Subject: Robot arm for our machine-tending kits

Hello,

We supply loading equipment to builders of lathes, presses and test benches, who fit it into their own machines. We need a six-axis collaborative robot arm that works beside an operator without a fence. We expect to take 3,000 a year.

It must handle 5 kg at the tool flange over a reach of 850 mm, turn each axis at 180°/s, and repeat a position within ±0.1 mm. Every axis should turn a full turn either way, so that programs need no unwinding. Duty is two shifts a day. One fitter with a helper has to lift it into place, so keep it under 21 kg.

The tables already exist: four M8 threads on a 132 mm circle, and two 8 mm locating pins on the same circle, midway between threads and opposite each other. The foot must stay within 165 mm across. Grippers fit ISO 9409-1-50-4-M6 and plug into an eight-pin M8 connector for signals and 24 V at 0.6 A. Our cabinet supplies 48 V DC behind a 12.5 A fuse, has RS-485, and absorbs braking energy. Average use should be about 200 W.

The arm must stop when it touches someone; our customers will assess it to ISO 10218. Nothing along it may snag sleeves or trap fingers. If the power fails in any pose, it must hold its load. It will meet dust and coolant splashes, so we need IP54. A fitter must be able to exchange a faulty joint on site with hand tools.

We can pay about €7,500 for the arm without its cabinet. We understand that you have machining, grinding, sheet-metal, welding and assembly shops, and buy from foundries, forges, extruders, moulders, rubber and spring makers, heat treaters, platers, and electronics and drive suppliers.

Regards,
Purchasing, machine-tending equipment

# The design

**Five kilos at arm's length**

The shoulder sets the scale. I choose 425 mm from shoulder to elbow and 392.25 mm from elbow to wrist 1. With the wrist laid out straight, another 94.65 mm puts the tool's axis 912 mm from the shoulder, so 850 mm is reached with some bend left. At full stretch, with the tool pointing down, the payload pulls with 5 × 9.81 × 0.912 = 45 N m. I estimate 55 N m for the arm's own weight, so the shoulder holds about 100 N m.

At the wrist the lever is short. The flange's centre lies up to √(94.65² + 82.3²) = 125 mm from wrist 1's axis, which makes 6.2 N m. With the outer wrist parts I get about 7.5 N m.

The first choice is where the motors go. Motors in the base with belts up the arm would lighten it, but belts have to cross five turning joints, and a faulty joint could not be exchanged alone. I put a complete drive in each joint.

Next is how many sizes. One size throughout would be cheapest to tool. But the large gear and motor weigh 2.41 kg against 0.63 kg for the small set, so three large sets in the wrist add 5.3 kg. That makes nearly 24 kg against the limit of 21, and about 45 N m more at the shoulder. Six tailored sizes would triple the castings, moulds and spares. Two sizes, three of each per arm, serve the price: every joint piece runs at 9,000 a year or more.

For ±0.1 mm I need a gear without backlash. A planetary gear with 3 arcminutes of play moves the tool by 0.8 mm at 912 mm. I use strain wave gears with built-in crossed roller bearings, size 25 and size 14. The flexible hat is bolted to the housing and the rigid ring is the output, so the ratio is 101. At 180°/s the motor runs at 30 × 101 = 3,030 rpm; the frameless motors run at 3,100.

The large gear is rated at 67 N m, with a mean limit of 108 and a peak of 157. The shoulder's 100 N m fits only under the mean limit. The motor needs 100 / (101 × 0.74) = 1.34 N m, practically its whole 1.35 N m rating. The next size up would be heavier at the elbow too, so I keep this one for now; the gear's life and the motor's heat stay open. The small gear's 7.8 N m is only 4% above the wrist's estimated 7.5, so the outer parts must be weighed before it counts as enough.

A 500-line disc on the motor shaft gives 500 × 4 × 101 = 202,000 steps per turn, or 0.03 mm at the tool. A magnet ring on the output gives the angle within one turn after switching on; the controller must remember which turn it is.

**A joint bored from one side**

The gears are 110 and 70 mm across, so the housings become 116 and 75 mm. Each is a T: the output at one end, a cover at the other, and a side port for the next link. The bores for gear, motor and shaft bearing step down from the gear side, so they are cut in one setting and stay in line. The cover's seat slants at 22°. It is high beside the port, where it must clear the port's roof, and low at the back, where it opens the electronics to a fitter.

Milling the large housing from solid would start with a 4.7 kg block and turn most of it into chips. At 9,000 a year I die-cast both sizes in A380, with outer walls from 2.5 and 2.1 mm up and at least 1° of draft on the cores, and machine only the seats and holes. The covers are moulded in PC-ABS on a foam gasket.

**Four wires through every joint**

If the cabinet drove the motors, fifteen phase wires and their encoder leads would have to cross the shoulder. With a drive board in each joint, only 48 V, ground and a bus pair pass on. They run inside a hollow axle fixed to the output, with a 12.5 or 6.8 mm bore, which keeps them off the spinning motor shaft. Between their ties they hang loose and take the twist, so no slip ring is needed. Nothing runs outside the arm except the cable at the foot.

Contact is sensed from motor current. A torque sensor in each joint would feel lighter touches, but six of them work against the price.

**Holding when the power goes**

A pin locked straight into the motor shaft would stop the arm dead. The payload alone carries 5 × 0.912² × 3.14² / 2 = 20.5 J at full speed, and all of it would pass through the gear. So the pin catches a steel star that slips between two dry linings on the shaft. In a large joint a 130 N spring, two faces, a mean radius of 16.75 mm and friction of 0.3 to 0.45 give 132 to 198 N m at the output. A small joint gives 20 to 29 N m. Both exceed their loads and stay below the gears' emergency limits of 284 and 54 N m. A solenoid holds the pin down while there is power. The stars are stamped from spring steel, hardened because their arms take the blow, and tempered to 44 to 48 HRC so that an arm bends a little before it breaks.

**Seams that open from outside**

The gear blocks any screw from inside, and an outer flange would stick out where fingers are. So at every seam but the upper tube's, hexagon screws stand ready in one side, the other side's keyhole flange passes over their heads and is twisted home, and a thin spanner tightens them through the gap. The upper tube is slimmer than the joints, so plain cap screws fit beside it. In a large joint's seam ten M4 at 4.4 kN, with friction of 0.12 on a 50 mm radius, hold 264 N m; in a small one eight M3 at 1.7 kN hold 51 N m. Neither seam slips before its brake. A PTFE ring and a rubber ring then close the gap. Each flange seats on its spigot, and its rim stands 0.2 mm clear; neutral silicone sealant fills that slit, and goes under the heads of the upper tube's screws.

**Links and ends**

A one-piece cast upper arm would need its own large die and could not use the common housing. I use an 86 mm tube with a 3.3 mm wall, welded to turned flanges whose seats are cut after welding, so that shoulder and elbow come out parallel. At the drive's 150 N m peak the tube sees at most 150,000 / 17,070 = 8.8 MPa. The weld sees 8, and bears a range of 16 without end. Stiffness matters more than strength here.

The forearm tube is 75 mm across, flush with the wrist, and bonded and pinned into a curved elbow piece. The room inside that piece is wider than its 92 mm throat, so no steel core could be drawn out. It is gravity-cast in A356 round a sand core. Base plate, tool flange and forearm end are turned and milled from 6061-T6.

Gears, motors, bearings, encoders, solenoids, seals and screws are bought. Each joint is built and run on the bench, then the arm grows from the base plate outward: sealant, seam, lock screw, rings, wires, covers, and last the zeroing.

**Against the brief**

- 5 kg at 850 mm: the reach is met, the load not yet shown. With it at the flange the shoulder holds about 100 × 850 / 912 = 93 N m, which takes 1.24 N m of the motor's 1.35; at full stretch nothing is left. The 8% to spare rests on my estimate of the arm's weight, so the parts' masses must be summed and the motor's heat tested. A load centred 100 mm ahead of the flange puts 10 N m on wrist 1 from the payload alone, above the gear's 7.8, so the rated payload falls as its centre moves out from the flange. With 1.3 N m for the outer wrist parts, (7.8 − 1.3) / (9.81 × 0.205) = 3.2 kg is left at 100 mm.
- 180°/s: met for one axis at a time, 184°/s at 3,100 rpm; combined lifts may have to run slower, because of the supply. Near people it is missed, because of the contact forces: the limit of 250 mm/s there is 16°/s at full stretch.
- ±0.1 mm: to be tested.
- Full turn either way: missed at the shoulder and the elbow, and at wrist 1 in some poses. Drives and wires allow it, but the lowered arm meets the table, the folded forearm meets the base joint at an estimated 160°, and wrist 3's cover can meet the forearm tube. I ask the buyer whether his programs can unwind at these three axes.
- Two shifts: missed for long work at full stretch, otherwise to be tested. At full stretch the shoulder gear carries 100 N m against its rated 67, which leaves (67 / 100)³ = 30% of its rated life at the same speed. The gear's life must be worked out from the buyer's cycles; if it is too short, the shoulder joint must be exchanged at set hours, since the next gear size would need a third housing.
- Under 21 kg: met, 18.4 kg.
- Table and foot: met, 149 mm across against 165, for locating pins that stand up less than 8.5 mm.
- Tool face, connector and 24 V at 0.6 A: met, with four M6 on a 50 mm circle, a 63 mm spigot and eight pins for 1.5 A. The tool board's feed of 48 × 0.4 = 19 W covers the 24 × 0.6 = 14.4 W.
- Supply: 48 V and RS-485 are met. The shoulder's motor alone gives 100 × 3.14 / 0.74 = 424 W, which takes at least 8.8 A, so the 12.5 A limit holds only with a cap in the controller. I set it at 12 A for all joints together, and it slows combined full-speed lifts. The 200 W average is to be tested.
- Holding without power: met for an arm at rest once the pin has caught, with about 132 N m at the lowest friction against 100, and 19.5 against 7.5. Until then the large star can turn by up to 120°, so a loaded shoulder may first sag by 120 / 101 = 1.2°, or 19 mm at the tool. Stopping a falling, fully loaded arm takes at least 18° at a 165 N m setting, and more with the arm's own inertia. This travel, and the large star's small strength margin in a full-speed catch, need testing first. A broken star drops the load. Broader arms would add about as much blow as strength, so I try the tough temper first; if an arm cracks in the test, the pin needs a yielding stop.
- Stopping on contact, ISO 10218: to be tested. Gear friction hides light touches. At full speed the payload's 20.5 J can injure before the arm stops, so near people a safety-rated speed limit slows it, at the cost of cycle time. I set it at 250 mm/s for every part of the arm, where the payload carries 5 × 0.25² / 2 = 0.16 J, until measured contact forces give the final figure. The safety-rated controller for this isn't in the model yet, and its performance level under ISO 10218 must be worked out. The arm cannot sense who is near, so the limit stays on unless a safety sensor on the machine shows that nobody is.
- No snags or traps: missed at the shoulder, the elbow and wrist 1. Wires are inside and the turning seams are filled, but the upper arm coming down on the table, the folding forearm, and the wrist folding back on it, can trap a hand, so the controller must keep a gap there. Which angles of shoulder, elbow and wrist leave that gap still has to be worked out.
- IP54: to be tested. The flanges seat metal on metal, so only the sealant round each rim, and under the heads of the upper tube's screws, keeps splashes out there. It must be renewed at every joint exchange.
- Joint exchange with hand tools: met, but in the wrist the plug housings must come off to draw the wires, and the arm must be zeroed again.
- €7,500: not costed; suppliers' prices and shop times are still needed. Two joint sizes, cast housings, moulded covers and sensing by current serve it.
- 3,000 a year: to be tested in the first production run; the casting, moulding and stamping tools are chosen for it.

The model that follows doesn't have 180°/s near people, the safety-rated controller, the gap at shoulder, elbow and wrist 1, free full turns at three axes, or a shoulder gear for long work at full stretch. Next:

1. Large star: catch a loaded arm at full speed.
2. Contact and traps: measure the forces, correct the speed limit by them, and work out the safety-rated controller's performance level and the angles for its gap.
3. Shoulder drive: settle the gear's life, the motor's heat, and the loads on shoulder and wrist 1 from the parts' masses.
4. Flanges and full turns: try the sealant, and hear the buyer.

All four hold up release.

design.py (build123d, millimetres) builds the pieces and their assembly, and ends with product, the parts list, where each made piece names the folder of its shop programs. Its other words: bodies: what moves as one, the first standing still; joins: how the copies of a body hold; joints: a tree, each at 0 in the pose drawn; stops: copies that meet at the end of a range; couples: gears, screws, belts and cables; springs: their two ends; order: each copy with the way it comes from, and how far; show: about six seconds of the product at work; stands: false if it is held, hung or bolted down; mounted: what a wall, door or bench holds; yearly: how many are made in a year; spec: the ratings, loads, sizes and flows of such a product; drives: what moves each axis; tools: tool points with their payload; harnesses: wires and cables with their ends, holds and runs, cut to length; tolerances: datums, sizes and fits that matter, by piece. Part 1 of 3:

FILE: design.py
"""Six-axis collaborative arm, 5 kg at 850 mm: three large and three small joint modules, two tubes."""
import math
from functools import cache
from types import SimpleNamespace

from build123d import *


# ---------------------------------------------------------------- axes and pose
SHOULDER_Z, SHOULDER_OUT, UPPER, FORE, WRIST_OUT, WRIST, TOOL = 89.2, 135.85, 425, 392.25, 109.15, 94.65, 82.3
STEP = SHOULDER_OUT - WRIST_OUT + WRIST  # upper tube to forearm tube, sideways
LEAN, BEND, DROP, SWING = 38, 112.5, 17.5, 89  # shoulder, elbow, wrist 1, wrist 2

# ---------------------------------------------------------------- joint modules
# A module's z runs from its output to its cap, its x out of the side port; the origin is where the two cross.
SLANT, DRAFT, EDGE = 22, 1, 0.3  # the cap's seat, the die's cores, broken edges
TAPER = math.tan(math.radians(DRAFT))
PITCH = {2: 0.4, 2.5: 0.45, 3: 0.5, 4: 0.7, 6: 1, 8: 1.25}
CAP_GAP, CAP_WALL, BEAD, BEAD_H = 0.6, 2, 1.4, 3.3
GASKET, GASKET_SHUT = 2, 1.35  # foam, squeezed by a third in a rebate of the cap
WELL_D, WELL_WALL, WELL_FLOOR, WELL_BLEND = 6.5, 1.6, 2, 1.2  # screw wells of the caps
PANEL_FROM, PANEL_TO, PANEL_TOP, PANEL_H, RIDGE_TOP = 132, 163, 36, 0.7, 45.5  # raised panel of the small cap
BOARD_T, PLATE_T, STANDOFF, POST_W, TAB_PITCH = 1.6, 1.52, 10, 6, 6
BLOCK, BLOCK_AT, PAD_T = (16, 12.7, 9.525), (16, -31.5), 0.6  # heat block over the large bridge, and its gap pad
PIN_D, PIN_L, PIN_BORE, PIN_CUP, VENT_D, VENT_R = 7, 9.5, 4.8, 7.5, 1.2, 1.7  # brake pin, a vented cup over its spring
PIN_HOLE, PIN_CLEAR, STROKE, ROD_D = 10.3, 0.8, 3, 2  # its guide, its gap under the star, and the solenoid's push rod
GUIDE_WALL = 1.8  # the guide's least wall
SPRING_D, SPRING_WIRE, SPRING_COILS, SPRING_FREE = 4.5, 0.4, 12, 13.5  # brake spring, 0.7 to 1.6 N
SPRING_FITTED = PIN_HOLE - PIN_L + PIN_CUP
LINING_T, SHIM_T = 0.5, 0.3  # the brake's dry linings, and the shim that sets its spring
SOLENOID_W, SOLENOID_H, PLUNGER_D, SOLENOID_OHMS = 10, 13, 3, 150
READER_LIFT, READER_SCREWS, DISC_Z, DISC_T = 3, 15, 4.8, 0.5  # motor encoder, over the board
DISC_LINES, TRACK_INSET = 500, 1.5  # the code track, and how far inside the disc's rim it runs
MAGNET_Z, MAGNET_T, MAGNET_SCREW_Z, MAGNET_TOP = 6, 1.5, 8.8, 11  # output encoder, over the board
WAVE_H, BOND = 1, 0.04  # the bearings' wave spring as fitted; play of bonded seats
STRETCH, LIP_ROOT, LIP_TIP, LIP_H, LIP_LEAN, LIP_PRESS = 0.75, 0.5, 0.35, 0.6, 0.9, 0.25  # the seams' rubber rings: undersize, and the slanted lip
SLIDE_WALL, SLIDE_FACE, SLIDE_PLAY, SCARF, SCARF_GAP = 0.8, 0.6, 0.35, 60, 0.4  # the seams' PTFE rings, and the angle and width of their cut
LOCK_SCREW, LOCK_HEAD, LOCK_SINK = 5, 6.72, 7  # from a seam to its lock screw; the screw's head and its countersink
RIM_RELIEF = 0.2  # a flange seats on its spigot's face, under the screws, and its rim stands clear of the seam's face
COLLAR_H, LOCK_HOLE = 7.5, 3.1  # the flange's collar that the screw enters
GUARD_W, GUARD_T, GUARD_DROP, GUARD_GRIP = 14, 1.6, 9, 2  # wire guard
FINGER_W, FINGER_H, FINGER_Y = 3, 6, 4.5  # the fingers that wires are tied to


class Module(SimpleNamespace):
    """The sizes of one joint module, and the levels along its axis that follow from them."""

    __hash__ = object.__hash__

    def __init__(j, **sizes):
        super().__init__(**sizes)
        j.spigot_d = j.pilot_d - j.play
        j.collar_d = j.ring_d + 4.4
        j.plate_d = j.gear_d - 0.4
        j.rim_top = j.lip - j.out
        j.gear_z = 3.5 - j.out
        j.gear_top = j.gear_z + j.gear_h
        j.cam_z = j.gear_z + 1
        j.cam_top = j.cam_z + j.ring_h + 1
        j.seal_z = j.gear_z - j.seal_w
        j.boss_d = j.seal_d + 3
        j.axle_low = -j.out - j.spigot - j.seal_w
        j.scarf_y = round(polar(j.r - 2, SCARF)[1], 1)
        j.floor = j.gear_top + j.plate_t
        j.stack_z = j.floor + 1.5 + j.coil_h
        j.stack_top = j.stack_z + j.stack_h
        j.ceiling = j.stack_top + j.coil_h + 1.5
        j.deck = j.ceiling + j.web
        j.lower_bearing = j.floor - 1.5 - j.bearing_w
        j.seat_top = j.ceiling + j.bearing_w + WAVE_H
        j.board_top = j.board_z + BOARD_T
        j.star_z = j.board_z - 6.5
        j.star_top = j.star_z + j.star_t
        j.thrust_z = j.star_top + LINING_T
        j.clip_z = j.thrust_z + j.thrust_t + SHIM_T + j.slip_h
        j.journal_top = j.star_top
        j.shaft_top = j.board_top + DISC_Z - 0.5
        j.key = j.shaft_d / 2 - j.flat
        j.pin_top = j.star_z - PIN_CLEAR
        j.pin_seat = j.pin_top - PIN_HOLE
        j.lead_r = j.stator_d / 2 - 3.5
        j.plate_z = j.board_top + STANDOFF
        j.plate_top = j.plate_z + PLATE_T
        j.window_w = 0.7 * j.r
        j.axle_journal = j.axle_seat + 0.005
        j.magnet_hub = j.axle_seat + 5
        j.steady_z = j.board_top + MAGNET_TOP + 0.3
        j.steady_race = (j.axle_seat + j.steady_d) / 2
        j.axle_top = j.steady_z + j.steady_w
        j.bush_hole = j.steady_d + 3
        j.bush_bore = j.axle_bore - 0.4
        j.bush_top = j.axle_top + 1.8
        j.seam = [polar(j.seam_pcd / 2, side * a) for side in (1, -1) for a in j.seam_angles]
        j.gear_holes = [polar(j.gear_pcd / 2, j.gear_phase + 360 * k / j.gear_n) for k in range(j.gear_n)]
        j.ring_holes = [polar(j.ring_pcd / 2, 360 * (k + 0.5) / j.ring_n) for k in range(j.ring_n)]
        j.pin_at = polar(j.pin_r, j.pin_angle)
        j.posts = j.tall_posts + j.short_posts
        j.wells = [(*p, j.plate_top + j.extension) for p in j.tall_posts] + [(*p, j.plate_top) for p in j.short_posts]


def polar(r, angle):
    return r * math.cos(math.radians(angle)), r * math.sin(math.radians(angle))


def heading(spot):
    return math.degrees(math.atan2(spot[1], spot[0]))


LARGE = Module(
    name="Large", r=58, wall=2.5, out=65.5, port=SHOULDER_OUT - 65.5, mouth=-59, rim=36, blend=26, ribs=(66, 82, 98, 114),
    cap=[(-55.5, 42, 57.8, 63.8), (-54.5, 53.5, 57.4, 65.6), (-44, 57.5, 52, 66.3), (-16, 68, 40, 68), (20, 68, 22, 68)],  # hoops: x, z at the back; x, z at the port
    m=4, seam_pcd=100, seam_angles=(30, 60, 90, 120, 150), seam_screw=14, washer=(9, 0.8), lip=3, spigot=2, play=0.1, twist=12, lock_screw=16,  # seam
    pilot_d=112,  # the seam's pilot bore; the spigot in it keeps a wall of 0.8 or more beside the keyholes
    gear_d=110, gear_h=34, gear_pcd=102, gear_n=12, gear_phase=0, gear_screw=35, hat=3, flex_d=62,  # strain wave gear, size 25
    ring_d=85, ring_h=10, ring_pcd=77, ring_n=16, ring_screw=12, plate_t=3, cam_bore=24, flat=1,
    nose_d=22, seal_d=28, seal_w=4,  # lip seal on the motor shaft's nose
    stator_d=82, rotor_d=54, slots=18, poles=20, stack_h=24, coil_h=6, web=3.5,  # motor
    bearing="6805", shaft_d=25, bearing_d=37, bearing_w=7, race_d=28.8, rotor_bore=27, shaft_bore=19,
    shaft_ring=(24.4, 27.9, 1.2), plate_ring=(33.4, 38, 1.2),  # snap rings of the fixed bearing: bore, outside, thickness
    axle_d=17.462, axle_bore=12.5, axle_seat=15, steady="6702", steady_d=21, steady_w=4,  # axle, and the bearing that steadies it
    star_t=1.52, star_bore=29, star_play=0.3, arms=3, arm=(8.5, 3), arm_lean=38, arm_fillet=10,  # brake star
    slip_d=38, thrust_t=1.52, shim_d=35, slip_h=2.2, clip=(23.9, 1.2), pin_r=44, pin_angle=155, guide_wall=2.5, key_angle=120, cap_screw=8,
    board_z=33, tall_posts=[(35.5, 35.5), (35.5, -35.5)], short_posts=[(-34.5, 34.5), (-34.5, -34.5)], extension=12,
    disc_d=50, reader_angle=180, head_angle=90, board_r=54, board_trim=1.2, board_w=80, board_bore=34, notch=(44, 20),
    plugs={"J1": (35, -6.5, 90), "J2": (35, 6.5, 90), "J3": (33, 25.2, 90), "J4": (42.5, 21.5, 90), "J5": (39, -20, 90), "J9": (34.5, 16.5, 180)},  # axle power, port power, axle bus, port bus, motor, fused outlet
)
SMALL = Module(
    name="Small", r=37.5, wall=2.1, out=47.5, port=WRIST - 47.5, mouth=-41, rim=23.5, blend=19, ribs=(),
    cap=[(-35.5, 45, 36.3, 47.5), (-35, 53.5, 34.3, 56), (-27, 55, 27, 56.7), (-16, 57, 18, 57.5), (3, 57.5, 5, 57.5)],
    m=3, seam_pcd=63, seam_angles=(36, 72, 108, 144), seam_screw=10, washer=(7, 0.5), lip=2.5, spigot=1.5, play=0.05, twist=14, lock_screw=12,
    pilot_d=72.2,
    gear_d=70, gear_h=23.5, gear_pcd=64, gear_n=8, gear_phase=22.5, gear_screw=25, hat=2.5, flex_d=36,  # strain wave gear, size 14
    ring_d=50, ring_h=6, ring_pcd=44, ring_n=8, ring_screw=10, plate_t=2.5, cam_bore=14, flat=0.5,
    nose_d=13, seal_d=19, seal_w=3,
    stator_d=45, rotor_d=25, slots=12, poles=10, stack_h=15, coil_h=5, web=3,
    bearing="6802", shaft_d=15, bearing_d=24, bearing_w=5, race_d=17.9, rotor_bore=17, shaft_bore=11.3,
    shaft_ring=(14.4, 17.9, 1.2), plate_ring=(21.3, 24.8, 1),
    axle_d=10.3, axle_bore=6.8, axle_seat=9, steady="679", steady_d=14, steady_w=4.5,
    star_t=1.52, star_bore=19, star_play=0.3, arms=4, arm=(5, 2.4), arm_lean=30, arm_fillet=6,
    slip_d=24, thrust_t=0.91, shim_d=21, slip_h=1.2, clip=(14.3, 1), pin_r=27, pin_angle=138, guide_wall=GUIDE_WALL, key_angle=162, cap_screw=6,
    board_z=27, tall_posts=[(16.5, 25), (16.5, -25), (-29.5, 0)], short_posts=[], extension=8,
    disc_d=32, reader_angle=-122, head_angle=103, board_r=34, board_trim=0, board_w=70, board_bore=18, notch=(27, 24),
    plugs={"J1": (7.5, 21, 0), "J2": (22, 11, 90), "J3": (7.5, -20, 0), "J4": (21, -10.5, 90), "J5": (21.4, 0, 180)},
)

# ---------------------------------------------------------------- base, tubes, tool flange
BASE_D, BASE_PCD, BASE_HOLE, BASE_DOWEL, BASE_FOOT, BASE_PAD, BASE_PAD_W = 149, 132, 8.5, 8, 8, 13, 70
BASE_H, BASE_ROOM, BASE_FLOOR = SHOULDER_Z - LARGE.out, 90, 4  # room and floor
BASE_CORNER, BOLT_SEAT, BASE_BOLT, DOWEL_DEPTH = 3.5, 15.5, 20, 8.5  # bolt length and depth
BASE_COVE, PAD_CHAMFER, PAD_CHAMFER_FROM, BASE_WASHER = 6, 3, 55, (8.4, 15, 1.6)
CABLE_D, GROMMET_D, NOTCH_W = 8, 10, 14
CLAMP_Y, CLAMP_SCREWS, CLAMP_H, CLAMP_SLIT = 33, 18, 9, 0.8
EARTH_AT, TOOTHED_T, LUG_T = (26, 26), 0.5, 0.8  # earth screw on the base's floor, its toothed washer and ring terminal
CABLE_Z = BASE_FLOOR + GROMMET_D / 2 + 0.5
FERRITE_L, FERRITE_W, FERRITES = 32, 29, [(72, 138, 22, 90), (168, 150, 0, 0)]  # x, y, heading, roll
UPPER_D, UPPER_FLANGE, UPPER_BLEND, UPPER_RIM = 86, 3.5, 3, 1.5
UPPER_BORE, UPPER_NECK = 79.4, 12  # the flange's neck ends at the weld
UPPER_L = UPPER - 2 * LARGE.port
FORE_D, FORE_BORE, FORE_FROM, SOCKET_D, SOCKET_L, PLUG_L = 75, 69, 62, 72, 20, 14  # bore, socket and plug
SOCKET_EDGE = 0.8  # the counterpart's broken edge round the forearm tube
SOCKET_LEAD, FORE_DOWEL, FORE_DOWEL_L, FORE_DOWELS = 0.6, 4, 20, [(52, 6), (52, -6)]
SEAM_GAP = SMALL.mouth - SMALL.rim_top
FORE_L = FORE - SMALL.port - SMALL.lip - SEAM_GAP - FORE_FROM
BEND_H, BEND_END_R, BEND_WALL = STEP - LARGE.out, 40, 4
TOOL_D, TOOL_SPIGOT, TOOL_SPIGOT_H, TOOL_RECESS, TOOL_PCD, TOOL_PIN, TOOL_DEPTH = 75, 63, 6.5, 31.5, 50, 6, 6.2  # ISO 9409-1-50-4-M6
TOOL_L, TOOL_ROOM, TOOL_FLOOR = TOOL - SMALL.out, 55, 13  # room and floor
TOOL_ROUND, TOOL_ROOT, TOOL_SINK = 2, 1, 0.5  # the body's edge, the spigot's root, the holes' mouths
TOOL_THREAD, TOOL_BOARD_THREAD = 8, 5.5
SOCKET_Z, SOCKET_FLAT, SOCKET_FLAT_W = 21, 34, 12  # M8 connector, IEC 61076-2-104
TOOL_BOARD_D, TOOL_BOARD_FLAT, TOOL_BOARD_LIFT, TOOL_BOARD_SCREWS = 53, 19, 2, [(21, 8), (-21, 8)]
TOOL_TIE, TIE_BRIDGE, TIE_HOLE = (2, 7), 3, 3  # two holes in the board leave a bridge for the wires' tie
TOOL_PLUGS = {"J1": (0, -18.2, 180), "J2": (19.5, -3, -90), "J3": (-19.5, -3, 90)}  # power, bus, connector's leads
TOOL_PINS = {"AI2": "white", "AI3": "brown", "DI9": "green", "DI8": "yellow", "+24V": "grey", "DO9": "pink", "DO8": "blue", "GND": "red"}

# ---------------------------------------------------------------- frames of the modules, and of the seams that their outputs sit on
BENCH = Pos(0, 0, BASE_BOLT - BASE_WASHER[2] - BASE_FOOT)  # the face that the robot is bolted to
J1 = BENCH * Pos(0, 0, SHOULDER_Z) * Rot(0, 0, -90)
J2 = J1 * Pos(SHOULDER_OUT, 0, 0) * Rot(0, 90, 0) * Rot(0, 0, 180 + LEAN)
J3 = J2 * Pos(UPPER, 0, 0) * Rot(0, 0, 180)
FOREARM = J3 * Pos(0, 0, -STEP) * Rot(0, 0, 180 - BEND)
J4 = FOREARM * Pos(FORE, 0, 0) * Rot(0, 180, 0)
J5 = J4 * Pos(0, 0, -WRIST) * Rot(0, 0, 180 + DROP) * Rot(0, -90, 0)
J6 = J5 * Pos(0, 0, -WRIST) * Rot(0, 0, SWING) * Rot(0, -90, 0)
TOOL_FACE = J6 * Pos(0, 0, -TOOL)
UP, DOWN = (Align.CENTER, Align.CENTER, Align.MIN), (Align.CENTER, Align.CENTER, Align.MAX)
FLIP = Rot(180, 0, 0)


def port(j):
    """The face of a module's side port, z outward."""
    return Pos(j.port, 0, 0) * Rot(0, 90, 0)


def lock(j):
    """The mouth of a seam's lock screw, in the seam's frame, z outward."""
    return Pos(-j.r, 0, -LOCK_SCREW) * Rot(0, -90, 0)


def rim(j, lift=0):
    """The slanted seat of the cap."""
    return Plane(Pos(0, 0, j.rim) * Rot(0, -SLANT, 0)).offset(lift)


def on_disc(j, angle):
    """A place on the board, under the edge of the encoder disc, x outward."""
    return Rot(0, 0, angle) * Pos(j.disc_d / 2, 0, j.board_top)


# ---------------------------------------------------------------- ways to draw
def contour(z, *steps, bore=False, edge=EDGE):
    """(r, z) along a turned face from z upward; a step is (diameter, up to z). Outside corners are chamfered."""
    way, points = (1 if bore else -1), []
    for k, (d, top) in enumerate(steps):
        low, high = (edge if n in (-1, len(steps)) or way * (steps[n][0] - d) > 3 * edge else 0 for n in (k - 1, k + 1))
        points += [(d / 2 + way * low, z)] * bool(low) + [(d / 2, z + low), (d / 2, top - high)] + [(d / 2 + way * high, top)] * bool(high)
        z = top
    return points


def half_section(outside, inside=None):
    """The sketch that a turned piece is revolved from."""
    inside = inside or [(0, outside[0][1]), (0, outside[-1][1])]
    return outline([*outside, *inside[::-1]], Plane.XZ)


def outline(corners, plane=Plane.XY):
    """A sketch through corners (x, y) or (x, y, radius)."""
    with BuildSketch(plane) as sketch:
        Polygon(*[c[:2] for c in corners], align=None)
        for radius in {c[2] for c in corners if len(c) > 2}:
            fillet([v for v in sketch.vertices() if any(c[2:] == (radius,) and math.dist(c[:2], (v.X, v.Y)) < 1e-4 for c in corners)], radius)
    return sketch.sketch


def turned(outside, inside=None):
    with BuildPart() as piece:
        revolve(half_section(outside, inside), Axis.Z)
    return piece.part


def ring(bore, outside, height, z=0):
    with BuildPart() as piece:
        with BuildSketch(Plane.XY.offset(z)):
            Circle(outside / 2)
            Circle(bore / 2, mode=Mode.SUBTRACT)
        extrude(amount=height)
    return piece.part


QUARTER = [1, math.sqrt(0.5), 1]  # weights of a quarter ellipse


def faired(*spans):
    """A smooth body lofted over elliptic hoops (x, z at one end; x, z at the other; half width). A span starts and ends on a hoop, and those between pull it."""
    quarters = lambda h: [[(h[e], 0, h[e + 1]), (h[e], y, h[e + 1]), ((h[0] + h[2]) / 2, y, (h[1] + h[3]) / 2)] for e in (0, 2) for y in (h[4], -h[4])]
    skin = [Face.make_bezier_surface(list(net), [QUARTER] * len(span)) for span in spans for net in zip(*map(quarters, span))]
    ends = [Face(Wire([Edge.make_bezier(*q, weights=QUARTER) for q in quarters(h)])) for h in (spans[0][0], spans[-1][-1])]
    return Solid(Shell(skin + ends)).fix()


def seam_depth(j):
    """How deep the seam's holes are tapped, from its face."""
    return j.seam_screw - j.washer[1] - j.lip + 2 * PITCH[j.m]


@cache
def seam_seat(j):
    """What is cut from a face that takes an output flange: the pilot bore, the tapped holes and the lock screw's hole."""
    with BuildPart() as cutter:
        revolve(half_section([(j.pilot_d / 2, -j.spigot), (j.pilot_d / 2, -EDGE), (j.pilot_d / 2 + EDGE, 0)]), Axis.Z)
        with Locations(*j.seam):
            Cylinder(j.m / 2, seam_depth(j), align=DOWN)
        with Locations(lock(j)):
            Cylinder(1.5, j.lock_screw, align=DOWN)
            with Locations((0, 0, 1.5 - LOCK_SINK / 2)):
                Cone(1.5, LOCK_SINK / 2 + 1, LOCK_SINK / 2 - 0.5, align=UP)
    return cutter.part


def lock_hole(j, face=0):
    """The hole in a flange's collar. The lock screw in it clocks the seam while its screws are tightened, and carries no torque"""
    with BuildPart() as cutter:
        with Locations((-j.collar_d / 2, 0, face - LOCK_SCREW)):
            Cylinder(LOCK_HOLE / 2, 10, rotation=(0, 90, 0))
    return cutter.part


# ---------------------------------------------------------------- housings
def post_stock(j):
    """What the back posts, which stand up into the cap, are cut from."""
    return turned(contour(0, (2 * (j.r - j.wall - 1.2), j.board_z + 1), edge=0))


@cache
def tee(j, stock=0):
    """The housing's outside: barrel and port of one diameter, with a blend that widens from the crotch to the flanks."""
    r, w, rise, run = j.r, j.blend, 0.5, 6
    with BuildPart() as barrel:
        with Locations((0, 0, j.mouth - stock)):
            Cylinder(r, 3 * r, align=UP)
        with BuildSketch(Plane.XZ):
            Polygon((0, -w), (2 * r, w - 2 * (r + rise)), (2 * r, 2 * (r + rise) - w), (0, w), align=None)
        extrude(amount=2 * r, both=True, mode=Mode.SUBTRACT)
    with BuildPart() as branch:
        Cylinder(r, 2 * (j.port + stock), rotation=(0, 90, 0))
        with BuildSketch(Plane.XZ):
            Polygon((w, 0), (2 * (r + run) - w, -2 * r), (2 * (r + run) - w, 2 * r), align=None)
        extrude(amount=2 * r, both=True, mode=Mode.INTERSECT)
    skin = [f for body, axis in ((barrel, Axis.Z), (branch, Axis.X)) for f in (*body.faces().filter_by(GeomType.CYLINDER), *body.faces().filter_by(axis))]
    for y in (r, -r):
        flank = [Edge.make_line((0, y, w), (0, y, -w))]
        for up in (1, -1):
            side, crotch = [(w, y, 0), (0, y, 0), (0, y, up * w)], [(r + run, up * r), (r, up * r), (r, up * (r + rise))]
            skin.append(Face.make_bezier_surface([side, [(x, y, z) for x, z in crotch], [(x, 0, z) for x, z in crotch]], [[k] * 3 for k in QUARTER]))
            flank.append(Edge.make_bezier(*side))
        skin.append(Face(Wire(flank)))
    with BuildPart() as body:
        add(Solid(Shell(skin)).fix())
        split(bisect_by=rim(j), keep=Keep.BOTTOM)
        add(post_stock(j))
    return body.part


def gear_boss_top(j):
    return j.gear_z + j.ring_h + j.gear_screw + 0.5


@cache
def cap_room(j):
    """The room under the cap: round the motor sleeve, between ribs, screw bosses and the posts that carry the board. Their root fillets are left out"""
    low, high = j.floor + j.web, j.r + 10
    sleeve, boss = j.stator_d / 2 + j.web - 0.5, j.bearing_d / 2 + j.web - 0.5
    wall = lambda z: j.r - j.wall - TAPER * (j.r - z)
    rim_z = lambda angle: j.rim + polar(j.r, angle)[0] * math.tan(math.radians(SLANT))
    with BuildPart() as room:
        revolve(outline([(0, j.seat_top + 2), (boss, j.seat_top + 2, 1), (boss + 0.4, j.deck, 1.2), (sleeve, j.deck, 2), (sleeve + TAPER * (j.deck - low), low, 1.5),
                         (wall(low), low, 1.5), (wall(high), high), (0, high)], Plane.XZ), Axis.Z)
        with Locations(*[(*p, low - 1) for p in j.gear_holes]):
            Cone(j.m + 0.6, j.m + 0.2, gear_boss_top(j) - low + 1, align=UP, mode=Mode.SUBTRACT)
        with Locations(*[(*p, low - 1) for p in j.posts]):
            Cone(POST_W / 2 + TAPER * (j.board_z - low + 1), POST_W / 2, j.board_z - low + 1, align=UP, mode=Mode.SUBTRACT)
        with Locations((*polar(j.pin_r + GUIDE_WALL - j.guide_wall, j.pin_angle), low - 1)):  # the brake pin's guide reaches up under the star, and is thinnest toward the outside
            Cone(PIN_D / 2 + j.guide_wall + TAPER * (j.pin_top - low + 1), PIN_D / 2 + j.guide_wall, j.pin_top - low + 1, align=UP, mode=Mode.SUBTRACT)
        posts = [(heading(p), math.hypot(*p), 4 if p in j.short_posts else 2.5) for p in j.posts]
        standing = [(a, sleeve - 2, r, web, min(j.ceiling, rim_z(a) - 3)) for a, r, web in posts]
        standing += [(a, r, j.r + 2, POST_W - 0.6, min(j.board_z - 1, rim_z(a) - 4)) for a, r, _ in posts]
        standing += [(side * a, j.r - 7, j.r + 2, 1.6, rim_z(a) - 12) for a in j.ribs for side in (1, -1)]
        for angle, inner, outer, width, top in standing:  # the posts' webs, wall ribs
            with BuildSketch(Plane.XY.offset(low - 1)):
                with Locations(polar((inner + outer) / 2, angle)):
                    SlotCenterToCenter(outer - inner, width + 2 * TAPER * (top - low + 1), rotation=angle)
            extrude(amount=top - low + 1, taper=DRAFT, mode=Mode.SUBTRACT)
        with BuildSketch(Plane.XY.offset(j.stack_top + 0.5)):  # the motor leads go ahead of the stator, straight up through this window
            with Locations((j.lead_r + 3, 0)):
                RectangleRounded(10, 0.3 * j.r, 1.5)
        extrude(amount=j.deck - j.stack_top, taper=-2 * DRAFT)
    return room.part.solids().sort_by(SortBy.VOLUME)[-1]


@cache
def port_room(j):
    """The pocket in the side port, between screw bosses and ribs, with the window for the wires. It leaves the flange a seat all round."""
    start, end, r = 0.47 * j.r, j.port + 2, j.gear_d / 2
    length = end - start
    with BuildPart() as room:
        with Locations(Plane.YZ.offset(start)):
            Cone(r - 1.5 * TAPER * length, r, length, align=UP)
        with BuildSketch(Plane.YZ.offset(start - 1)):
            with Locations(*[Rot(0, 0, heading((y, x))) * Pos(j.seam_pcd / 2 + 4, 0) for x, y in j.seam]):
                SlotCenterToCenter(8, j.m + 3 + 2 * TAPER * length)
            with Locations((0, j.collar_d / 2 + 8.2)):  # the lock screw's boss
                SlotCenterToCenter(8, 6.5 + 2 * TAPER * length, rotation=90)
        extrude(amount=length + 2, taper=DRAFT, mode=Mode.SUBTRACT)
        Cylinder(j.r - 0.2, 3 * j.r, rotation=(0, 0, 180), mode=Mode.SUBTRACT)
        with BuildSketch(Plane.YZ.offset(start)):
            with Locations((j.seam[0][1], 0), (-j.seam[0][1], 0)):
                Rectangle(3.4, 2 * j.seam[0][0])
        extrude(amount=j.port - COLLAR_H - 0.7 - start, taper=1.5 * DRAFT, mode=Mode.SUBTRACT)
        with BuildSketch(Plane.YZ.offset(0.82 * j.r)):
            with Locations((0, 0.28 * j.r)):
                RectangleRounded(j.window_w - 5, 0.9 * j.r, 4)
        extrude(amount=0.18 * j.r + 2, taper=-3 * DRAFT)
    return room.part.solids().sort_by(SortBy.VOLUME)[-1]


def housing_bore(j):
    """Gear seat, bearing plate's seat, stator seat and upper bearing seat, bored in one setting."""
    return contour(j.mouth, (j.gear_d, j.gear_top + 0.2), (j.plate_d, j.floor), (j.stator_d, j.stack_top), (j.stator_d - 1.5, j.ceiling), (j.bearing_d, j.seat_top), (j.bearing_d - 4, j.seat_top + 3), bore=True, edge=0.4)[:-1]


def guide_core(j):
    """Cores out the foot of the small brake pin's guide, which stands clear of the stator's bore"""
    return [Pos(*j.pin_at, 0) * turned([(3, j.floor - 1), (2.2, j.pin_seat - 2.5)])] * (j is SMALL)


def housing(j):
    with BuildPart() as piece:
        add(tee(j))
        add(cap_room(j), mode=Mode.SUBTRACT)
        add(port_room(j), mode=Mode.SUBTRACT)
        revolve(half_section(housing_bore(j)), Axis.Z, mode=Mode.SUBTRACT)
        for core in guide_core(j):
            add(core, mode=Mode.SUBTRACT)
        with Locations(port(j)):
            add(seam_seat(j), mode=Mode.SUBTRACT)
        with Locations(*[(*p, j.floor) for p in j.gear_holes]):
            Cylinder(j.m / 2, gear_boss_top(j) - j.floor, align=UP, mode=Mode.SUBTRACT)
        with Locations(*[(*p, j.board_z) for p in j.posts]):
            Cylinder(1.5, STUD_HOLE, align=DOWN, mode=Mode.SUBTRACT)
        with Locations((*j.pin_at, j.pin_top)):
            Cylinder(PIN_D / 2, PIN_HOLE, align=DOWN, mode=Mode.SUBTRACT)
    return piece.part


def make_large_housing():
    return housing(LARGE)


def make_small_housing():
    return housing(SMALL)


# ---------------------------------------------------------------- caps
def seat_hoop(j, r, lift):
    z, rise = j.rim + CAP_GAP / math.cos(math.radians(SLANT)) + lift, r * math.tan(math.radians(SLANT))
    return -r, z - rise, r, z + rise, r


@cache
def cap_body(j):
    """The cap's outside: rim bead, wall, shoulder and crown."""
    hoops = [(*h, (h[2] - h[0]) / 2) for h in j.cap]
    bead = [seat_hoop(j, j.r + out, lift) for out, lift in ((BEAD, 0), (BEAD - 0.1, BEAD_H - 1.2), (BEAD - 0.15, BEAD_H - 0.2), (0, BEAD_H))]
    with BuildPart() as body:
        add(faired(bead[:2], bead[1:], [bead[3], hoops[0]], hoops[:3], hoops[2:]))
        if j is SMALL:  # raised panel, and the ridge under the back screw
            low, face = 11, lambda z: j.r + PANEL_H - 0.1 - 0.048 * (z - low)
            revolve(outline([(face(low) - 2, low), (face(low), low), (face(PANEL_TOP), PANEL_TOP), (face(PANEL_TOP) - 2, PANEL_TOP + 1.5)], Plane.XZ.rotated((0, 0, PANEL_FROM))), Axis.Z, PANEL_TO - PANEL_FROM)
            for z, width in ((low, 2), (RIDGE_TOP, 1)):
                with BuildSketch(Plane.XY.offset(z)):
                    with Locations((1 - face(z), 0)):
                        Rectangle(2, width)
            loft()
            split(bisect_by=rim(j, CAP_GAP))
    return body.part


def cap_inside(j, wall):
    hoops = [(x0 + i * wall, z0 - k * wall, x1 - i * wall, z1 - k * wall) for (x0, z0, x1, z1), (i, k) in zip(j.cap, ((1, 0.4), (1, 0.8), (0.3, 1), (0, 1), (0, 1)))]
    hoops = [(*h, (h[2] - h[0]) / 2) for h in hoops]
    foot = seat_hoop(j, j.r - wall + 0.2, -1)
    waist = tuple((a + b) / 2 for a, b in zip(foot, hoops[0]))
    return faired([foot, waist], [waist, hoops[0]], hoops[:3], hoops[2:])


@cache
def cap_wells(j, wall=0):
    """The screw wells, each open toward the rim, or with a wall the bosses round them."""
    with BuildPart() as wells:
        for x, y, z in j.wells:
            with BuildSketch(Plane.XY.offset(z if wall else z + WELL_FLOOR)):
                with Locations(Pos(x, y) * Rot(0, 0, heading((x, y))) * Pos(5, 0)):
                    SlotCenterToCenter(10, WELL_D + 2 * wall)
            extrude(amount=20, taper=-4)
    return wells.part


@cache
def cap_hollow(j):
    with BuildPart() as room:
        add(cap_inside(j, CAP_WALL))
        add(faired([seat_hoop(j, j.r + 0.6, -0.5), seat_hoop(j, j.r + 0.4, (GASKET_SHUT - CAP_GAP) / math.cos(math.radians(SLANT)))]))
        add(cap_wells(j, WELL_WALL), mode=Mode.SUBTRACT)
    return room.part


@cache
def cap_outside(j):
    """The body with its screw wells, whose walls blend into the crown."""
    with BuildPart() as body:
        add(cap_body(j))
        add(cap_wells(j), mode=Mode.SUBTRACT)
        mouths = [e for e in body.edges(Select.NEW) if cap_body(j).shell().distance_to(e @ 0.5) < 0.001]
        fillet([e for e in mouths if e.bounding_box().size.Z > 0.01], WELL_BLEND)
    return body.part


def cap(j):
    with BuildPart() as piece:
        add(cap_outside(j))
        add(cap_hollow(j), mode=Mode.SUBTRACT)
        with Locations(*j.wells):
            Cylinder(1.7, WELL_FLOOR, align=UP, mode=Mode.SUBTRACT)
    return piece.part


def make_large_cap():
    return cap(LARGE)


def make_small_cap():
    return cap(SMALL)


def gasket_ellipses(j):
    return [(r / math.cos(math.radians(SLANT)), r) for r in (j.r - 0.1, j.r - j.wall - 0.3)]


def gasket(j):
    outer, inner = gasket_ellipses(j)
    with BuildPart() as piece:
        with BuildSketch():
            Ellipse(*outer)
            Ellipse(*inner, mode=Mode.SUBTRACT)
        extrude(amount=GASKET)
    return piece.part


def make_large_gasket():
    return gasket(LARGE)


def make_small_gasket():
    return gasket(SMALL)


# ---------------------------------------------------------------- outputs and seams
def keyholes(j):
    """Each passes a screw's head and washer, and takes its shank after the twist."""
    with BuildSketch() as sketch:
        for x, y in j.seam:
            angle = heading((x, y))
            with BuildLine(mode=Mode.PRIVATE):
                path = CenterArc((0, 0), j.seam_pcd / 2, angle, j.twist)
            SlotArc(path, j.m + 0.5)
            with Locations(polar(j.seam_pcd / 2, angle + j.twist)):
                Circle(j.washer[0] / 2 + 0.2)
    return sketch.sketch


def flange_profile(j):
    """Inside: the collar's bore, the axle's seat, the shaft seal's pocket and the gear's recess."""
    low, face, top = -j.out - COLLAR_H, -j.out - j.spigot, j.gear_z + 1.5
    return (contour(low, (j.collar_d, face), (j.spigot_d, RIM_RELIEF - j.out), (2 * j.r, j.rim_top), (j.ring_d + 4, top)),
            contour(low, (j.ring_d, j.axle_low), (j.axle_seat, j.seal_z), (j.seal_d, j.gear_z), (j.ring_d, top), bore=True, edge=0.2))


def output_flange(j):
    with BuildPart() as piece:
        revolve(half_section(*flange_profile(j)), Axis.Z)
        add(ring(j.boss_d, j.ring_d, j.seal_w, j.axle_low), mode=Mode.SUBTRACT)  # room for the screws' heads, round the axle's boss
        extrude(Pos(0, 0, j.rim_top) * keyholes(j), amount=-j.lip - j.spigot, mode=Mode.SUBTRACT)
        with Locations(*[(*p, j.gear_z) for p in j.ring_holes]):
            Hole(j.m / 2 + 0.2)
        add(lock_hole(j, -j.out), mode=Mode.SUBTRACT)
    return piece.part


def make_large_output_flange():
    return output_flange(LARGE)


def make_small_output_flange():
    return output_flange(SMALL)


def axle_profile(j):
    """The hollow axle brings the output's angle to the board and shields the wires. It is pressed into the flange up to one shoulder;
    magnet ring and bearing share the journal above the other. Its lower mouth is flared for the wires"""
    low, top, shoulder = j.axle_low, j.axle_top, j.board_top + MAGNET_Z
    seat, journal, r, bore = (j.axle_seat + 0.04) / 2, j.axle_journal / 2, j.axle_d / 2, j.axle_bore / 2
    return ([(seat - 0.2, low), (seat, low + 0.6), (seat, j.seal_z), (r, j.seal_z), (r, shoulder), (journal, shoulder), (journal, top - EDGE), (journal - 0.2, top)],
            [(bore + 0.5, low), (bore + 0.2, low + 0.4), (bore, low + 1.5), (bore, top - EDGE), (bore + EDGE, top)])


def make_large_axle():
    return turned(*axle_profile(LARGE))


def make_small_axle():
    return turned(*axle_profile(SMALL))


def lip_seal(shaft, r, width, z):
    """A radial shaft seal between two radii, its lip toward the grease above."""
    top = z + width
    return turned([(r, z), (r, top)], [(shaft + 0.5, z), (shaft, top - 1.5), (shaft, top - 1), (shaft + 1, top - 1), (shaft + 1.3, z + 1), (r - 1, z + 1), (r - 1, top)])


def shaft_seal(j):
    """Sits in the output flange and runs on the motor shaft's hardened, ground nose at up to 3.5 m/s. It shuts the gear's grease off from the gap round the axle"""
    return lip_seal(j.nose_d / 2 - 0.15, j.seal_d / 2 + 0.05, j.seal_w, j.seal_z)


def slide_ring_profile(j):
    """A PTFE angle ring: its sleeve floats round the seam's screws, and its face slides on the housing's mouth."""
    bore, low, top = (j.seam_pcd + j.washer[0] + SLIDE_PLAY) / 2, 0.3, j.mouth - j.rim_top
    return [(bore + SLIDE_WALL, low), (bore + SLIDE_WALL, top - SLIDE_FACE), (j.r - 0.2, top - SLIDE_FACE), (j.r - 0.2, top)], [(bore, low), (bore, top)]


def slide_ring(j):
    """It opens at a scarf cut to go into the seam, and the rubber ring draws the cut shut"""
    with BuildPart() as piece:
        revolve(half_section(*slide_ring_profile(j)), Axis.Z)
        with Locations((j.r / 2, j.scarf_y)):
            Box(j.r / 2, SCARF_GAP, 20, mode=Mode.SUBTRACT)
    return piece.part


def make_large_slide_ring():
    return slide_ring(LARGE)


def make_small_slide_ring():
    return slide_ring(SMALL)


def flat_ring(j):
    """Stands still on the flange. Its lip bends, and lays the slide ring on the housing with 7 to 10 N: less than 0.1 N m of drag."""
    sleeve, face = slide_ring_profile(j)[0][1]
    inner, outer, top = sleeve - STRETCH / 2, j.r + 0.15, face + LIP_PRESS
    return turned([(outer, 0), (outer, top - LIP_H), (outer - LIP_LEAN, top)], [(inner, 0), (inner, top - LIP_H), (outer - LIP_ROOT, top - LIP_H), (outer - LIP_LEAN - LIP_TIP, top)])


def make_large_flat_ring():
    return flat_ring(LARGE)


def make_small_flat_ring():
    return flat_ring(SMALL)


# ---------------------------------------------------------------- strain wave gear with crossed roller bearing (bought)
def raceway(j):
    """Radius, level and half height of the rollers."""
    return j.ring_d / 2 + 0.1 * (j.gear_d - j.ring_d), j.gear_z + 0.66 * j.gear_h, 0.09 * j.gear_h


def flexspline(j):
    r, t = j.flex_d / 2, 0.6
    with BuildPart() as piece:
        revolve(outline([(r - t, j.gear_z + 0.5), (r, j.gear_z + 0.5), (r, j.gear_top - 0.6 - t, 0.6), (j.gear_pcd / 2 - j.m, j.gear_top - 0.6 - t), (j.gear_pcd / 2 - j.m, j.gear_top - j.hat),
                         (j.gear_d / 2 - 0.02, j.gear_top - j.hat), (j.gear_d / 2 - 0.02, j.gear_top), (j.gear_pcd / 2 - j.m, j.gear_top), (j.gear_pcd / 2 - j.m, j.gear_top - 0.6),
                         (r - t, j.gear_top - 0.6, 1.2)], Plane.XZ), Axis.Z)
        with Locations(*[(*p, j.gear_top) for p in j.gear_holes]):
            Hole(j.m / 2 + 0.25)
    return piece.part


def outer_race(j):
    (r, z, h), low, top = raceway(j), j.gear_z + j.ring_h, j.gear_top - j.hat
    with BuildPart() as piece:
        revolve(half_section(contour(low, (j.gear_d - 0.02, top)), [(r + 1.5, low), (r + 1.5, low + j.m), (r, low + j.m), (r, z - h), (r + h, z), (r, z + h), (r, top)]), Axis.Z)
        with Locations(*[(*p, top) for p in j.gear_holes]):
            Hole(j.m / 2 + 0.25)
    return piece.part


def circular_spline(j):
    """The rigid ring, with the inner race and the rollers."""
    (r, z, h), top, play = raceway(j), j.gear_top - j.hat - 0.5, 0.03
    step, bore = j.gear_z + j.ring_h + j.m + 0.5, j.flex_d / 2 + 0.05
    with BuildPart() as piece:
        revolve(half_section(contour(j.gear_z, (j.ring_d - 0.04, step))[:-2] + [(j.ring_d / 2 - 0.02, step), (r - play, step), (r - play, z - h), (r + h - play, z), (r - play, z + h), (r - play, top)],
                             [(bore, j.gear_z), (bore, j.gear_z + j.ring_h + 2), (bore + 1.5, j.gear_z + j.ring_h + 2), (bore + 1.5, top)]), Axis.Z)
        with Locations(*[(*p, j.gear_z) for p in j.ring_holes]):
            Cylinder(j.m / 2, 2 * j.m + 1, align=UP, mode=Mode.SUBTRACT)
    return piece.part


def wave_generator(j):
    """The cam with its thin ball bearing; a flat in its bore takes the motor's torque."""
    r = j.flex_d / 2 - 0.65
    with BuildPart() as piece:
        with BuildSketch(Plane.XY.offset(j.cam_z)):
            Circle(r)
            Circle(j.cam_bore / 2, mode=Mode.SUBTRACT)
            with Locations((j.cam_bore / 2 - j.flat + 1.02, 0)):
                Rectangle(2, j.cam_bore)
        extrude(amount=j.cam_top - j.cam_z)
        with BuildSketch(Plane.XY.offset(j.cam_z), Plane.XY.offset(j.cam_top)):
            Circle(r - 1.2)
            Circle(0.78 * r, mode=Mode.SUBTRACT)
        extrude(amount=1.2, both=True, mode=Mode.SUBTRACT)
    return piece.part


def output_seal(j):
    return lip_seal(j.ring_d / 2 - 0.02, raceway(j)[0] + 1.5, j.m, j.gear_z + j.ring_h)


# ---------------------------------------------------------------- motor
def stator_slots(j):
    depth = 0.3 * (j.stator_d - j.rotor_d)
    with BuildSketch(Plane.XY.offset(j.stack_z)) as sketch:
        with PolarLocations(j.rotor_d / 2 + 1.8 + depth / 2, j.slots):
            Rectangle(depth, 0.55 * math.pi * (j.rotor_d + 4) / j.slots)
    return sketch.sketch


def stator(j):
    with BuildPart() as piece:
        add(ring(j.rotor_d + 1, j.stator_d - BOND, j.stack_h, j.stack_z))
        extrude(stator_slots(j), amount=j.stack_h, mode=Mode.SUBTRACT)
    return piece.part


def winding(j):
    inner, outer = j.rotor_d / 2 + 1.2, j.stator_d / 2 - 1.5
    with BuildPart() as piece:
        extrude(stator_slots(j), amount=j.stack_h)
        for z, h in ((j.stack_z, -j.coil_h), (j.stack_top, j.coil_h)):
            revolve(outline([(inner, z), (outer, z), (outer, z + h, 2), (inner, z + h, 2)], Plane.XZ), Axis.Z)
    return piece.part


def rotor(j):
    with BuildPart() as piece:
        with BuildSketch(Plane.XY.offset(j.stack_z)):
            Circle(j.rotor_d / 2)
            Circle(j.rotor_bore / 2, mode=Mode.SUBTRACT)
            with PolarLocations(j.rotor_d / 2, j.poles):  # gaps between the magnets
                Rectangle(3.6, 1, mode=Mode.SUBTRACT)
        extrude(amount=j.stack_h)
    return piece.part


def shaft_profile(j):
    """The seal's nose, cam seat, lower journal, collar, rotor seat, upper journal with the friction ring's seat, and the end that carries brake and encoder."""
    low, journal = j.seal_z + 0.5, j.shaft_d + 0.01
    return (contour(low, (j.nose_d - 0.04, j.cam_z), (j.cam_bore - 0.02, j.cam_top), (journal, j.lower_bearing + j.bearing_w), (j.rotor_bore, j.stack_z - 2), (j.rotor_bore + 2, j.stack_z),
                    (j.rotor_bore - BOND, j.ceiling), (journal, j.journal_top), (j.shaft_d - 0.04, j.shaft_top)),
            contour(low, (j.shaft_bore, j.shaft_top), bore=True))


def ring_groove(j, sizes):
    """For a snap ring under the fixed bearing."""
    bore, outside, thick = sizes
    return ring(bore, outside, -thick - 0.1, j.lower_bearing)


def snap_ring(j, sizes):
    bore, outside, thick = sizes
    with BuildPart() as piece:
        add(ring(bore, outside, -thick, j.lower_bearing))
        with Locations((bore / 2, 0, j.lower_bearing)):
            Box(10, 0.2 * bore, 4, mode=Mode.SUBTRACT)
    return piece.part


def motor_shaft(j):
    with BuildPart() as piece:
        revolve(half_section(*shaft_profile(j)), Axis.Z)
        add(ring(j.clip[0], j.shaft_d + 1, j.clip[1] + 0.1, j.clip_z - 0.1), mode=Mode.SUBTRACT)  # DIN 471
        add(ring_groove(j, j.shaft_ring), mode=Mode.SUBTRACT)
        with Locations((j.cam_bore / 2 - j.flat + 2, 0, j.cam_z)):
            Box(4, j.cam_bore, j.cam_top - j.cam_z, align=UP, mode=Mode.SUBTRACT)
        with Locations((j.key + 2, 0, j.journal_top)):  # flat for the thrust washer and the hub's screw
            Box(4, j.shaft_d, j.shaft_top - j.journal_top, align=UP, mode=Mode.SUBTRACT)
    return piece.part


def make_large_motor_shaft():
    return motor_shaft(LARGE)


def make_small_motor_shaft():
    return motor_shaft(SMALL)


def ball_track(r, width):
    return [(r, 0), (r, width / 2 - 0.4), (r + 0.4, width / 2), (r, width / 2 + 0.4), (r, width)]


def inner_ring(bore, race, width):
    return turned(ball_track(race / 2, width), contour(0, (bore, width), bore=True))


def outer_ring(outside, race, width):
    return turned(contour(0, (outside, width)), ball_track(race / 2 + 0.02, width))


def preload_spring(j):
    return ring(j.bearing_d - 3.6, j.bearing_d - 0.4, WAVE_H + 0.2, j.seat_top - WAVE_H)


def bearing_plate_profile(j):
    """Pressed into the housing, so that the cam runs within 0.02 of the gear's axis, and clamped by the gear. Its boss holds the fixed bearing,
    which takes the cam's thrust of up to 120 N either way, between a shoulder and a snap ring."""
    low = j.lower_bearing - j.plate_ring[2] - 1.8
    return (contour(low, (j.bearing_d + 6, j.gear_top), (j.plate_d + 0.06, j.floor)),
            contour(low, (j.bearing_d, j.lower_bearing + j.bearing_w), (j.bearing_d - 4, j.floor), bore=True))


def bearing_plate(j):
    with BuildPart() as piece:
        revolve(half_section(*bearing_plate_profile(j)), Axis.Z)
        add(ring_groove(j, j.plate_ring), mode=Mode.SUBTRACT)
        with Locations(*[(*p, j.floor) for p in j.gear_holes]):
            Hole(j.m / 2 + 0.2)
    return piece.part


def make_large_bearing_plate():
    return bearing_plate(LARGE)


def make_small_bearing_plate():
    return bearing_plate(SMALL)


# ---------------------------------------------------------------- brake: a star that slips on the shaft, caught by a sprung pin
# Each brake is set on test, to about 165 or 25 N m at the joint, by a shim of 0.1 to 0.5 under its spring.
# Both stars are hardened and tempered after blanking; their play on the friction ring leaves room for what the quench moves the bore.
def friction_ring_profile(j):
    low = j.ceiling + j.bearing_w
    return (contour(low, (j.race_d - 0.2, j.star_z - 1.8), (j.slip_d, j.star_z - LINING_T), (j.star_bore - j.star_play, j.journal_top), edge=0.2),
            contour(low, (j.shaft_d - 0.02, j.journal_top), bore=True, edge=0.2))


def make_large_friction_ring():
    return turned(*friction_ring_profile(LARGE))


def make_small_friction_ring():
    return turned(*friction_ring_profile(SMALL))


def star_corners(j):
    """The hub's round runs out toward each arm on a tangent."""
    tip, hub, (root_w, tip_w), half = j.pin_r - ROD_D / 2 - 0.5, j.slip_d / 2 + 1, j.arm, 180 / j.arms
    root = (hub - root_w / 2 * math.sin(math.radians(j.arm_lean))) / math.cos(math.radians(j.arm_lean))
    arm = [(root, -root_w / 2, j.arm_fillet), (tip, -tip_w / 2, 0.8), (tip, tip_w / 2, 0.8), (root, root_w / 2, j.arm_fillet), (*polar(hub / math.cos(math.radians(half - j.arm_lean)), half), hub)]
    return [(*polar(math.hypot(x, y), heading((x, y)) + j.pin_angle + (2 * k + 1) * half), radius) for k in range(j.arms) for x, y, radius in arm]


def brake_star(j):
    with BuildPart() as piece:
        extrude(outline(star_corners(j)), amount=j.star_t)
        Hole(j.star_bore / 2)
    return piece.part


def make_large_brake_star():
    return brake_star(LARGE)


def make_small_brake_star():
    return brake_star(SMALL)


def brake_lining(j):
    return ring(j.star_bore, j.slip_d, LINING_T)


def brake_shim(j):
    """DIN 988."""
    return ring(j.shaft_d + 0.1, j.shim_d, SHIM_T, j.thrust_z + j.thrust_t)

def thrust_bore(j):
    """Radius and flat of the thrust washer's hole."""
    return j.shaft_d / 2 + 0.03, j.key + 0.05


def thrust_washer(j):
    r, flat = thrust_bore(j)
    with BuildPart() as piece:
        with BuildSketch():
            Circle(j.slip_d / 2)
            Circle(r, mode=Mode.SUBTRACT)
            with Locations((flat + 1, 0)):
                Rectangle(2, r)
        extrude(amount=j.thrust_t)
    return piece.part


def make_large_thrust_washer():
    return thrust_washer(LARGE)


def make_small_thrust_washer():
    return thrust_washer(SMALL)


PIN_PROFILE = contour(-PIN_L, (PIN_D - 0.05, 0), edge=0.15)
ROD_L = LARGE.board_top - LARGE.pin_top


def make_brake_pin():
    with BuildPart() as piece:
        revolve(half_section(PIN_PROFILE), Axis.Z)
        with Locations((0, 0, -PIN_L)):
            Cylinder(PIN_BORE / 2, PIN_CUP, align=UP, mode=Mode.SUBTRACT)
        with Locations((VENT_R, 0)):
            Hole(VENT_D / 2)
    return piece.part


def make_brake_spring():
    return ring(SPRING_D - 2 * SPRING_WIRE, SPRING_D, SPRING_FITTED)


def make_solenoid():
    """Open-frame push solenoid, soldered on the board; under power it holds the pin down, clear of the star.
    Over-driven to pull in, it starts with 2.4 N cold and 1.4 N at 100 C, against the spring's 0.7 N."""
    with BuildPart() as piece:
        Box(SOLENOID_W, SOLENOID_W + 1, SOLENOID_H, align=UP)
        with Locations((0, 0, 1)):
            Box(SOLENOID_W, SOLENOID_W - 1, SOLENOID_H - 2, align=UP, mode=Mode.SUBTRACT)
        Cylinder(SOLENOID_W / 2 - 0.8, SOLENOID_H, align=UP)
        Hole(PLUNGER_D / 2)
    return piece.part


def make_solenoid_plunger():
    return turned(contour(-ROD_L, (ROD_D, -STROKE - 1), (PLUNGER_D + 1.5, -STROKE), (PLUNGER_D - 0.06, SOLENOID_H), (PLUNGER_D + 2, SOLENOID_H + 1), edge=0.2))


def star_spring(j):
    return ring(j.shaft_d + 0.2, j.shaft_d + 6, j.slip_h, j.clip_z - j.slip_h)


def circlip(j):
    groove, thick = j.clip
    with BuildPart() as piece:
        with BuildSketch(Plane.XY.offset(j.clip_z)):
            with Locations((-0.5, 0)):
                Circle(groove / 2 + 2.3)
            with Locations((groove / 2 + 1.8, 2.6), (groove / 2 + 1.8, -2.6)):
                Circle(1.9)
                Circle(0.8, mode=Mode.SUBTRACT)
            Circle(groove / 2, mode=Mode.SUBTRACT)
            with Locations((groove / 2, 0)):
                Rectangle(10, 1.6, mode=Mode.SUBTRACT)
        extrude(amount=thick)
    return piece.part


# ---------------------------------------------------------------- encoders, board, heat plate
HUB_SCREW_Z, HUB_SCREW = 2.8, 4


def hub_profile(j):
    """Its lip stops on the shaft's end, and so sets the disc in the middle of the reader's fork"""
    return (contour(1, (j.shaft_d + 6, DISC_Z), (j.shaft_d + 3, DISC_Z + DISC_T), edge=0.2),
            contour(1, (j.shaft_d, j.shaft_top - j.board_top), (j.shaft_bore + 1, DISC_Z + DISC_T), bore=True, edge=0.2))


def encoder_hub(j):
    with BuildPart() as piece:
        revolve(half_section(*hub_profile(j)), Axis.Z)
        with Locations((j.shaft_d / 2 + 1.5, 0, HUB_SCREW_Z)):
            Cylinder(1, 5, rotation=(0, 90, 0), mode=Mode.SUBTRACT)
    return piece.part


def make_large_encoder_hub():
    return encoder_hub(LARGE)


def make_small_encoder_hub():
    return encoder_hub(SMALL)


def encoder_disc(j):
    return ring(j.shaft_d + 3 + BOND, j.disc_d, DISC_T, j.board_top + DISC_Z)


def magnet_ring(j):
    """Turns with the output. Its set screw lets it come off, so that the board can be changed"""
    low, top = j.board_top + MAGNET_Z, j.board_top + MAGNET_TOP
    with BuildPart() as piece:
        revolve(half_section(contour(low, (j.disc_d - 10, low + MAGNET_T), (j.magnet_hub, top), edge=0.2), contour(low, (j.axle_seat + 0.03, top), bore=True, edge=0.2)), Axis.Z)
        with Locations((j.axle_seat / 2 + 1.5, 0, j.board_top + MAGNET_SCREW_Z)):
            Cylinder(1, 4, rotation=(0, 90, 0), mode=Mode.SUBTRACT)
    return piece.part


READER_HOLES, HEAD_HOLE = [(3.5, side * READER_SCREWS / 2) for side in (1, -1)], (4, 0)
PINS_X = 10
READER_PINS = [(PINS_X, 2 * k - 4) for k in range(5)]
READER_EAR = 6.5  # height of the face that its screws bear on


def encoder_screws(j):
    """Where the reader's two screws and the head's one stand on the board."""
    return [on_disc(j, j.reader_angle) * Pos(*p) for p in READER_HOLES] + [on_disc(j, j.head_angle) * Pos(*HEAD_HOLE)]


def encoder_pins():
    with BuildPart() as pins:
        with Locations(*[(*p, 1) for p in READER_PINS]):
            Box(0.6, 0.6, 3.3, align=UP)
            with Locations((-1.5, 0, 3)):
                Box(3.6, 0.6, 0.6)
    return pins.part


def make_encoder_socket():
    with BuildPart() as piece:
        with Locations((PINS_X, 0)):
            Box(3, 10.4, READER_LIFT, align=UP)
        with Locations(*[(*p, 0.6) for p in READER_PINS]):
            Box(0.6, 0.6, READER_LIFT, align=UP, mode=Mode.SUBTRACT)
    return piece.part


def encoder_reader():
    """Optical fork over the disc's edge; its pins plug into a socket on the board. Each size of disc has a reader made for its line pitch, in the same case."""
    with BuildPart() as piece:
        with BuildSketch(Plane.XY.offset(READER_LIFT)):
            Polygon((-4, -5), (1, -10), (7, -10), (7, 10), (1, 10), (-4, 5), align=None)
        extrude(amount=READER_EAR - READER_LIFT)
        with Locations((1.5, 0, READER_EAR)):
            Box(11, 9.6, 2.5, align=UP)
        with Locations((-2, 0, DISC_Z + DISC_T / 2)):
            Box(5.2, 20, 1.5, mode=Mode.SUBTRACT)
        with Locations(*READER_HOLES):
            Hole(1.35)
        add(encoder_pins())
    return piece.part


def make_magnetic_head():
    """Reads the magnet ring on the axle, reaching in over the disc"""
    with BuildPart() as piece:
        extrude(outline([(1, READER_LIFT), (7, READER_LIFT), (7, READER_EAR), (1.6, READER_EAR), (1.6, MAGNET_Z + 3), (-4.6, MAGNET_Z + 3), (-4.6, MAGNET_Z), (1, MAGNET_Z)], Plane.XZ), amount=5, both=True)
        with Locations(HEAD_HOLE):
            Hole(1.3)
        add(encoder_pins())
    return piece.part


def board_holes(j):
    """x, y, diameter: shaft, solenoid plunger, standoffs."""
    return [(0, 0, j.board_bore), (*j.pin_at, PLUNGER_D + 2), *[(*p, 3.2) for p in j.posts]]


def drive_board(j):
    x, width = j.notch
    with BuildPart() as piece:
        with BuildSketch():
            Circle(j.board_r)
            with Locations((j.board_trim, 0)):  # the back edge stands clear of the cap's wall
                Circle(j.board_r, mode=Mode.INTERSECT)
            Rectangle(3 * j.r, j.board_w, mode=Mode.INTERSECT)
            with Locations((x + 10, 0)):
                RectangleRounded(20, width, 3, mode=Mode.SUBTRACT)
            for hx, hy, d in board_holes(j):
                with Locations((hx, hy)):
                    Circle(d / 2, mode=Mode.SUBTRACT)
        extrude(amount=BOARD_T)
    return piece.part


def make_large_drive_board():
    return drive_board(LARGE)


def make_small_drive_board():
    return drive_board(SMALL)


HEAT_PLATE = {  # cut back for the plugs, the reader and the solenoid
    LARGE: [(39, -39, 3.4), (39, -31, 2), (24, -29, 3), (29, -10, 30), (29, 10, 30), (24, 29, 3), (39, 31, 2), (39, 39, 3.4), (-38, 38, 3.4), (-38, 28, 1), (-31, 25, 2), (-31, 12, 1), (-24, 12, 2), (-19.5, 6, 2),
            (-19.5, -6, 2), (-24, -12, 2), (-38, -12, 2), (-38, -38, 3.4)],
    SMALL: [(20, -28.5, 3.4), (20, -21, 2), (16, -15, 3), (16, 15, 3), (20, 21, 2), (20, 28.5, 3.4), (13, 28.5, 3.4), (13, 15.5, 2), (1, 15.5, 2), (-1, 22, 2), (-10, 20, 2), (-17, 8, 3), (-25, 3.5, 3), (-33, 3.5, 3.4),
            (-33, -3.5, 3.4), (-17, -6, 3), (1, -15.5, 3), (13, -15.5, 2), (13, -28.5, 3.4)],
}


def heat_plate_holes(j):
    return [(0, 0, j.bush_hole), *[(*p, 3.2) for p in j.posts]] + [(-12.5, 0, 10)] * (j is LARGE)  # the last runs into the first, and shows the disc


def heat_plate_slits(j):
    """A hairpin slit runs toward each back corner."""
    hairpin = [(-14.8, 2.8, 0.7), (-14.8, 1.2, 0.7), (-6.6, 1.2, 1.1), (-6.6, -1.2, 1.1), (-14.8, -1.2, 0.7), (-14.8, -2.8, 0.7), (-5, -2.8, 2.7), (-5, 2.8, 2.7)]
    return [[(*tuple((Pos(*p) * Rot(0, 0, heading(p)) * Pos(x, y)).position)[:2], radius) for x, y, radius in hairpin] for p in j.short_posts]


def heat_plate(j):
    with BuildPart() as piece:
        with BuildSketch():
            add(outline(HEAT_PLATE[j]))
            for x, y, d in heat_plate_holes(j):
                with Locations((x, y)):
                    Circle(d / 2, mode=Mode.SUBTRACT)
            for slit in heat_plate_slits(j):
                add(outline(slit), mode=Mode.SUBTRACT)
        extrude(amount=PLATE_T)
    return piece.part


def make_large_heat_plate():
    return heat_plate(LARGE)


def make_small_heat_plate():
    return heat_plate(SMALL)


def make_heat_block():
    """Takes the large bridge's 2 W from the vias over it to the heat plate, whose standoffs pass it to the housing"""
    with BuildPart() as piece:
        Box(*BLOCK)
    return piece.part


def make_gap_pad():
    with BuildPart() as piece:
        Box(BLOCK[0] + 1, BLOCK[1] + 1, PAD_T, align=UP)
    return piece.part
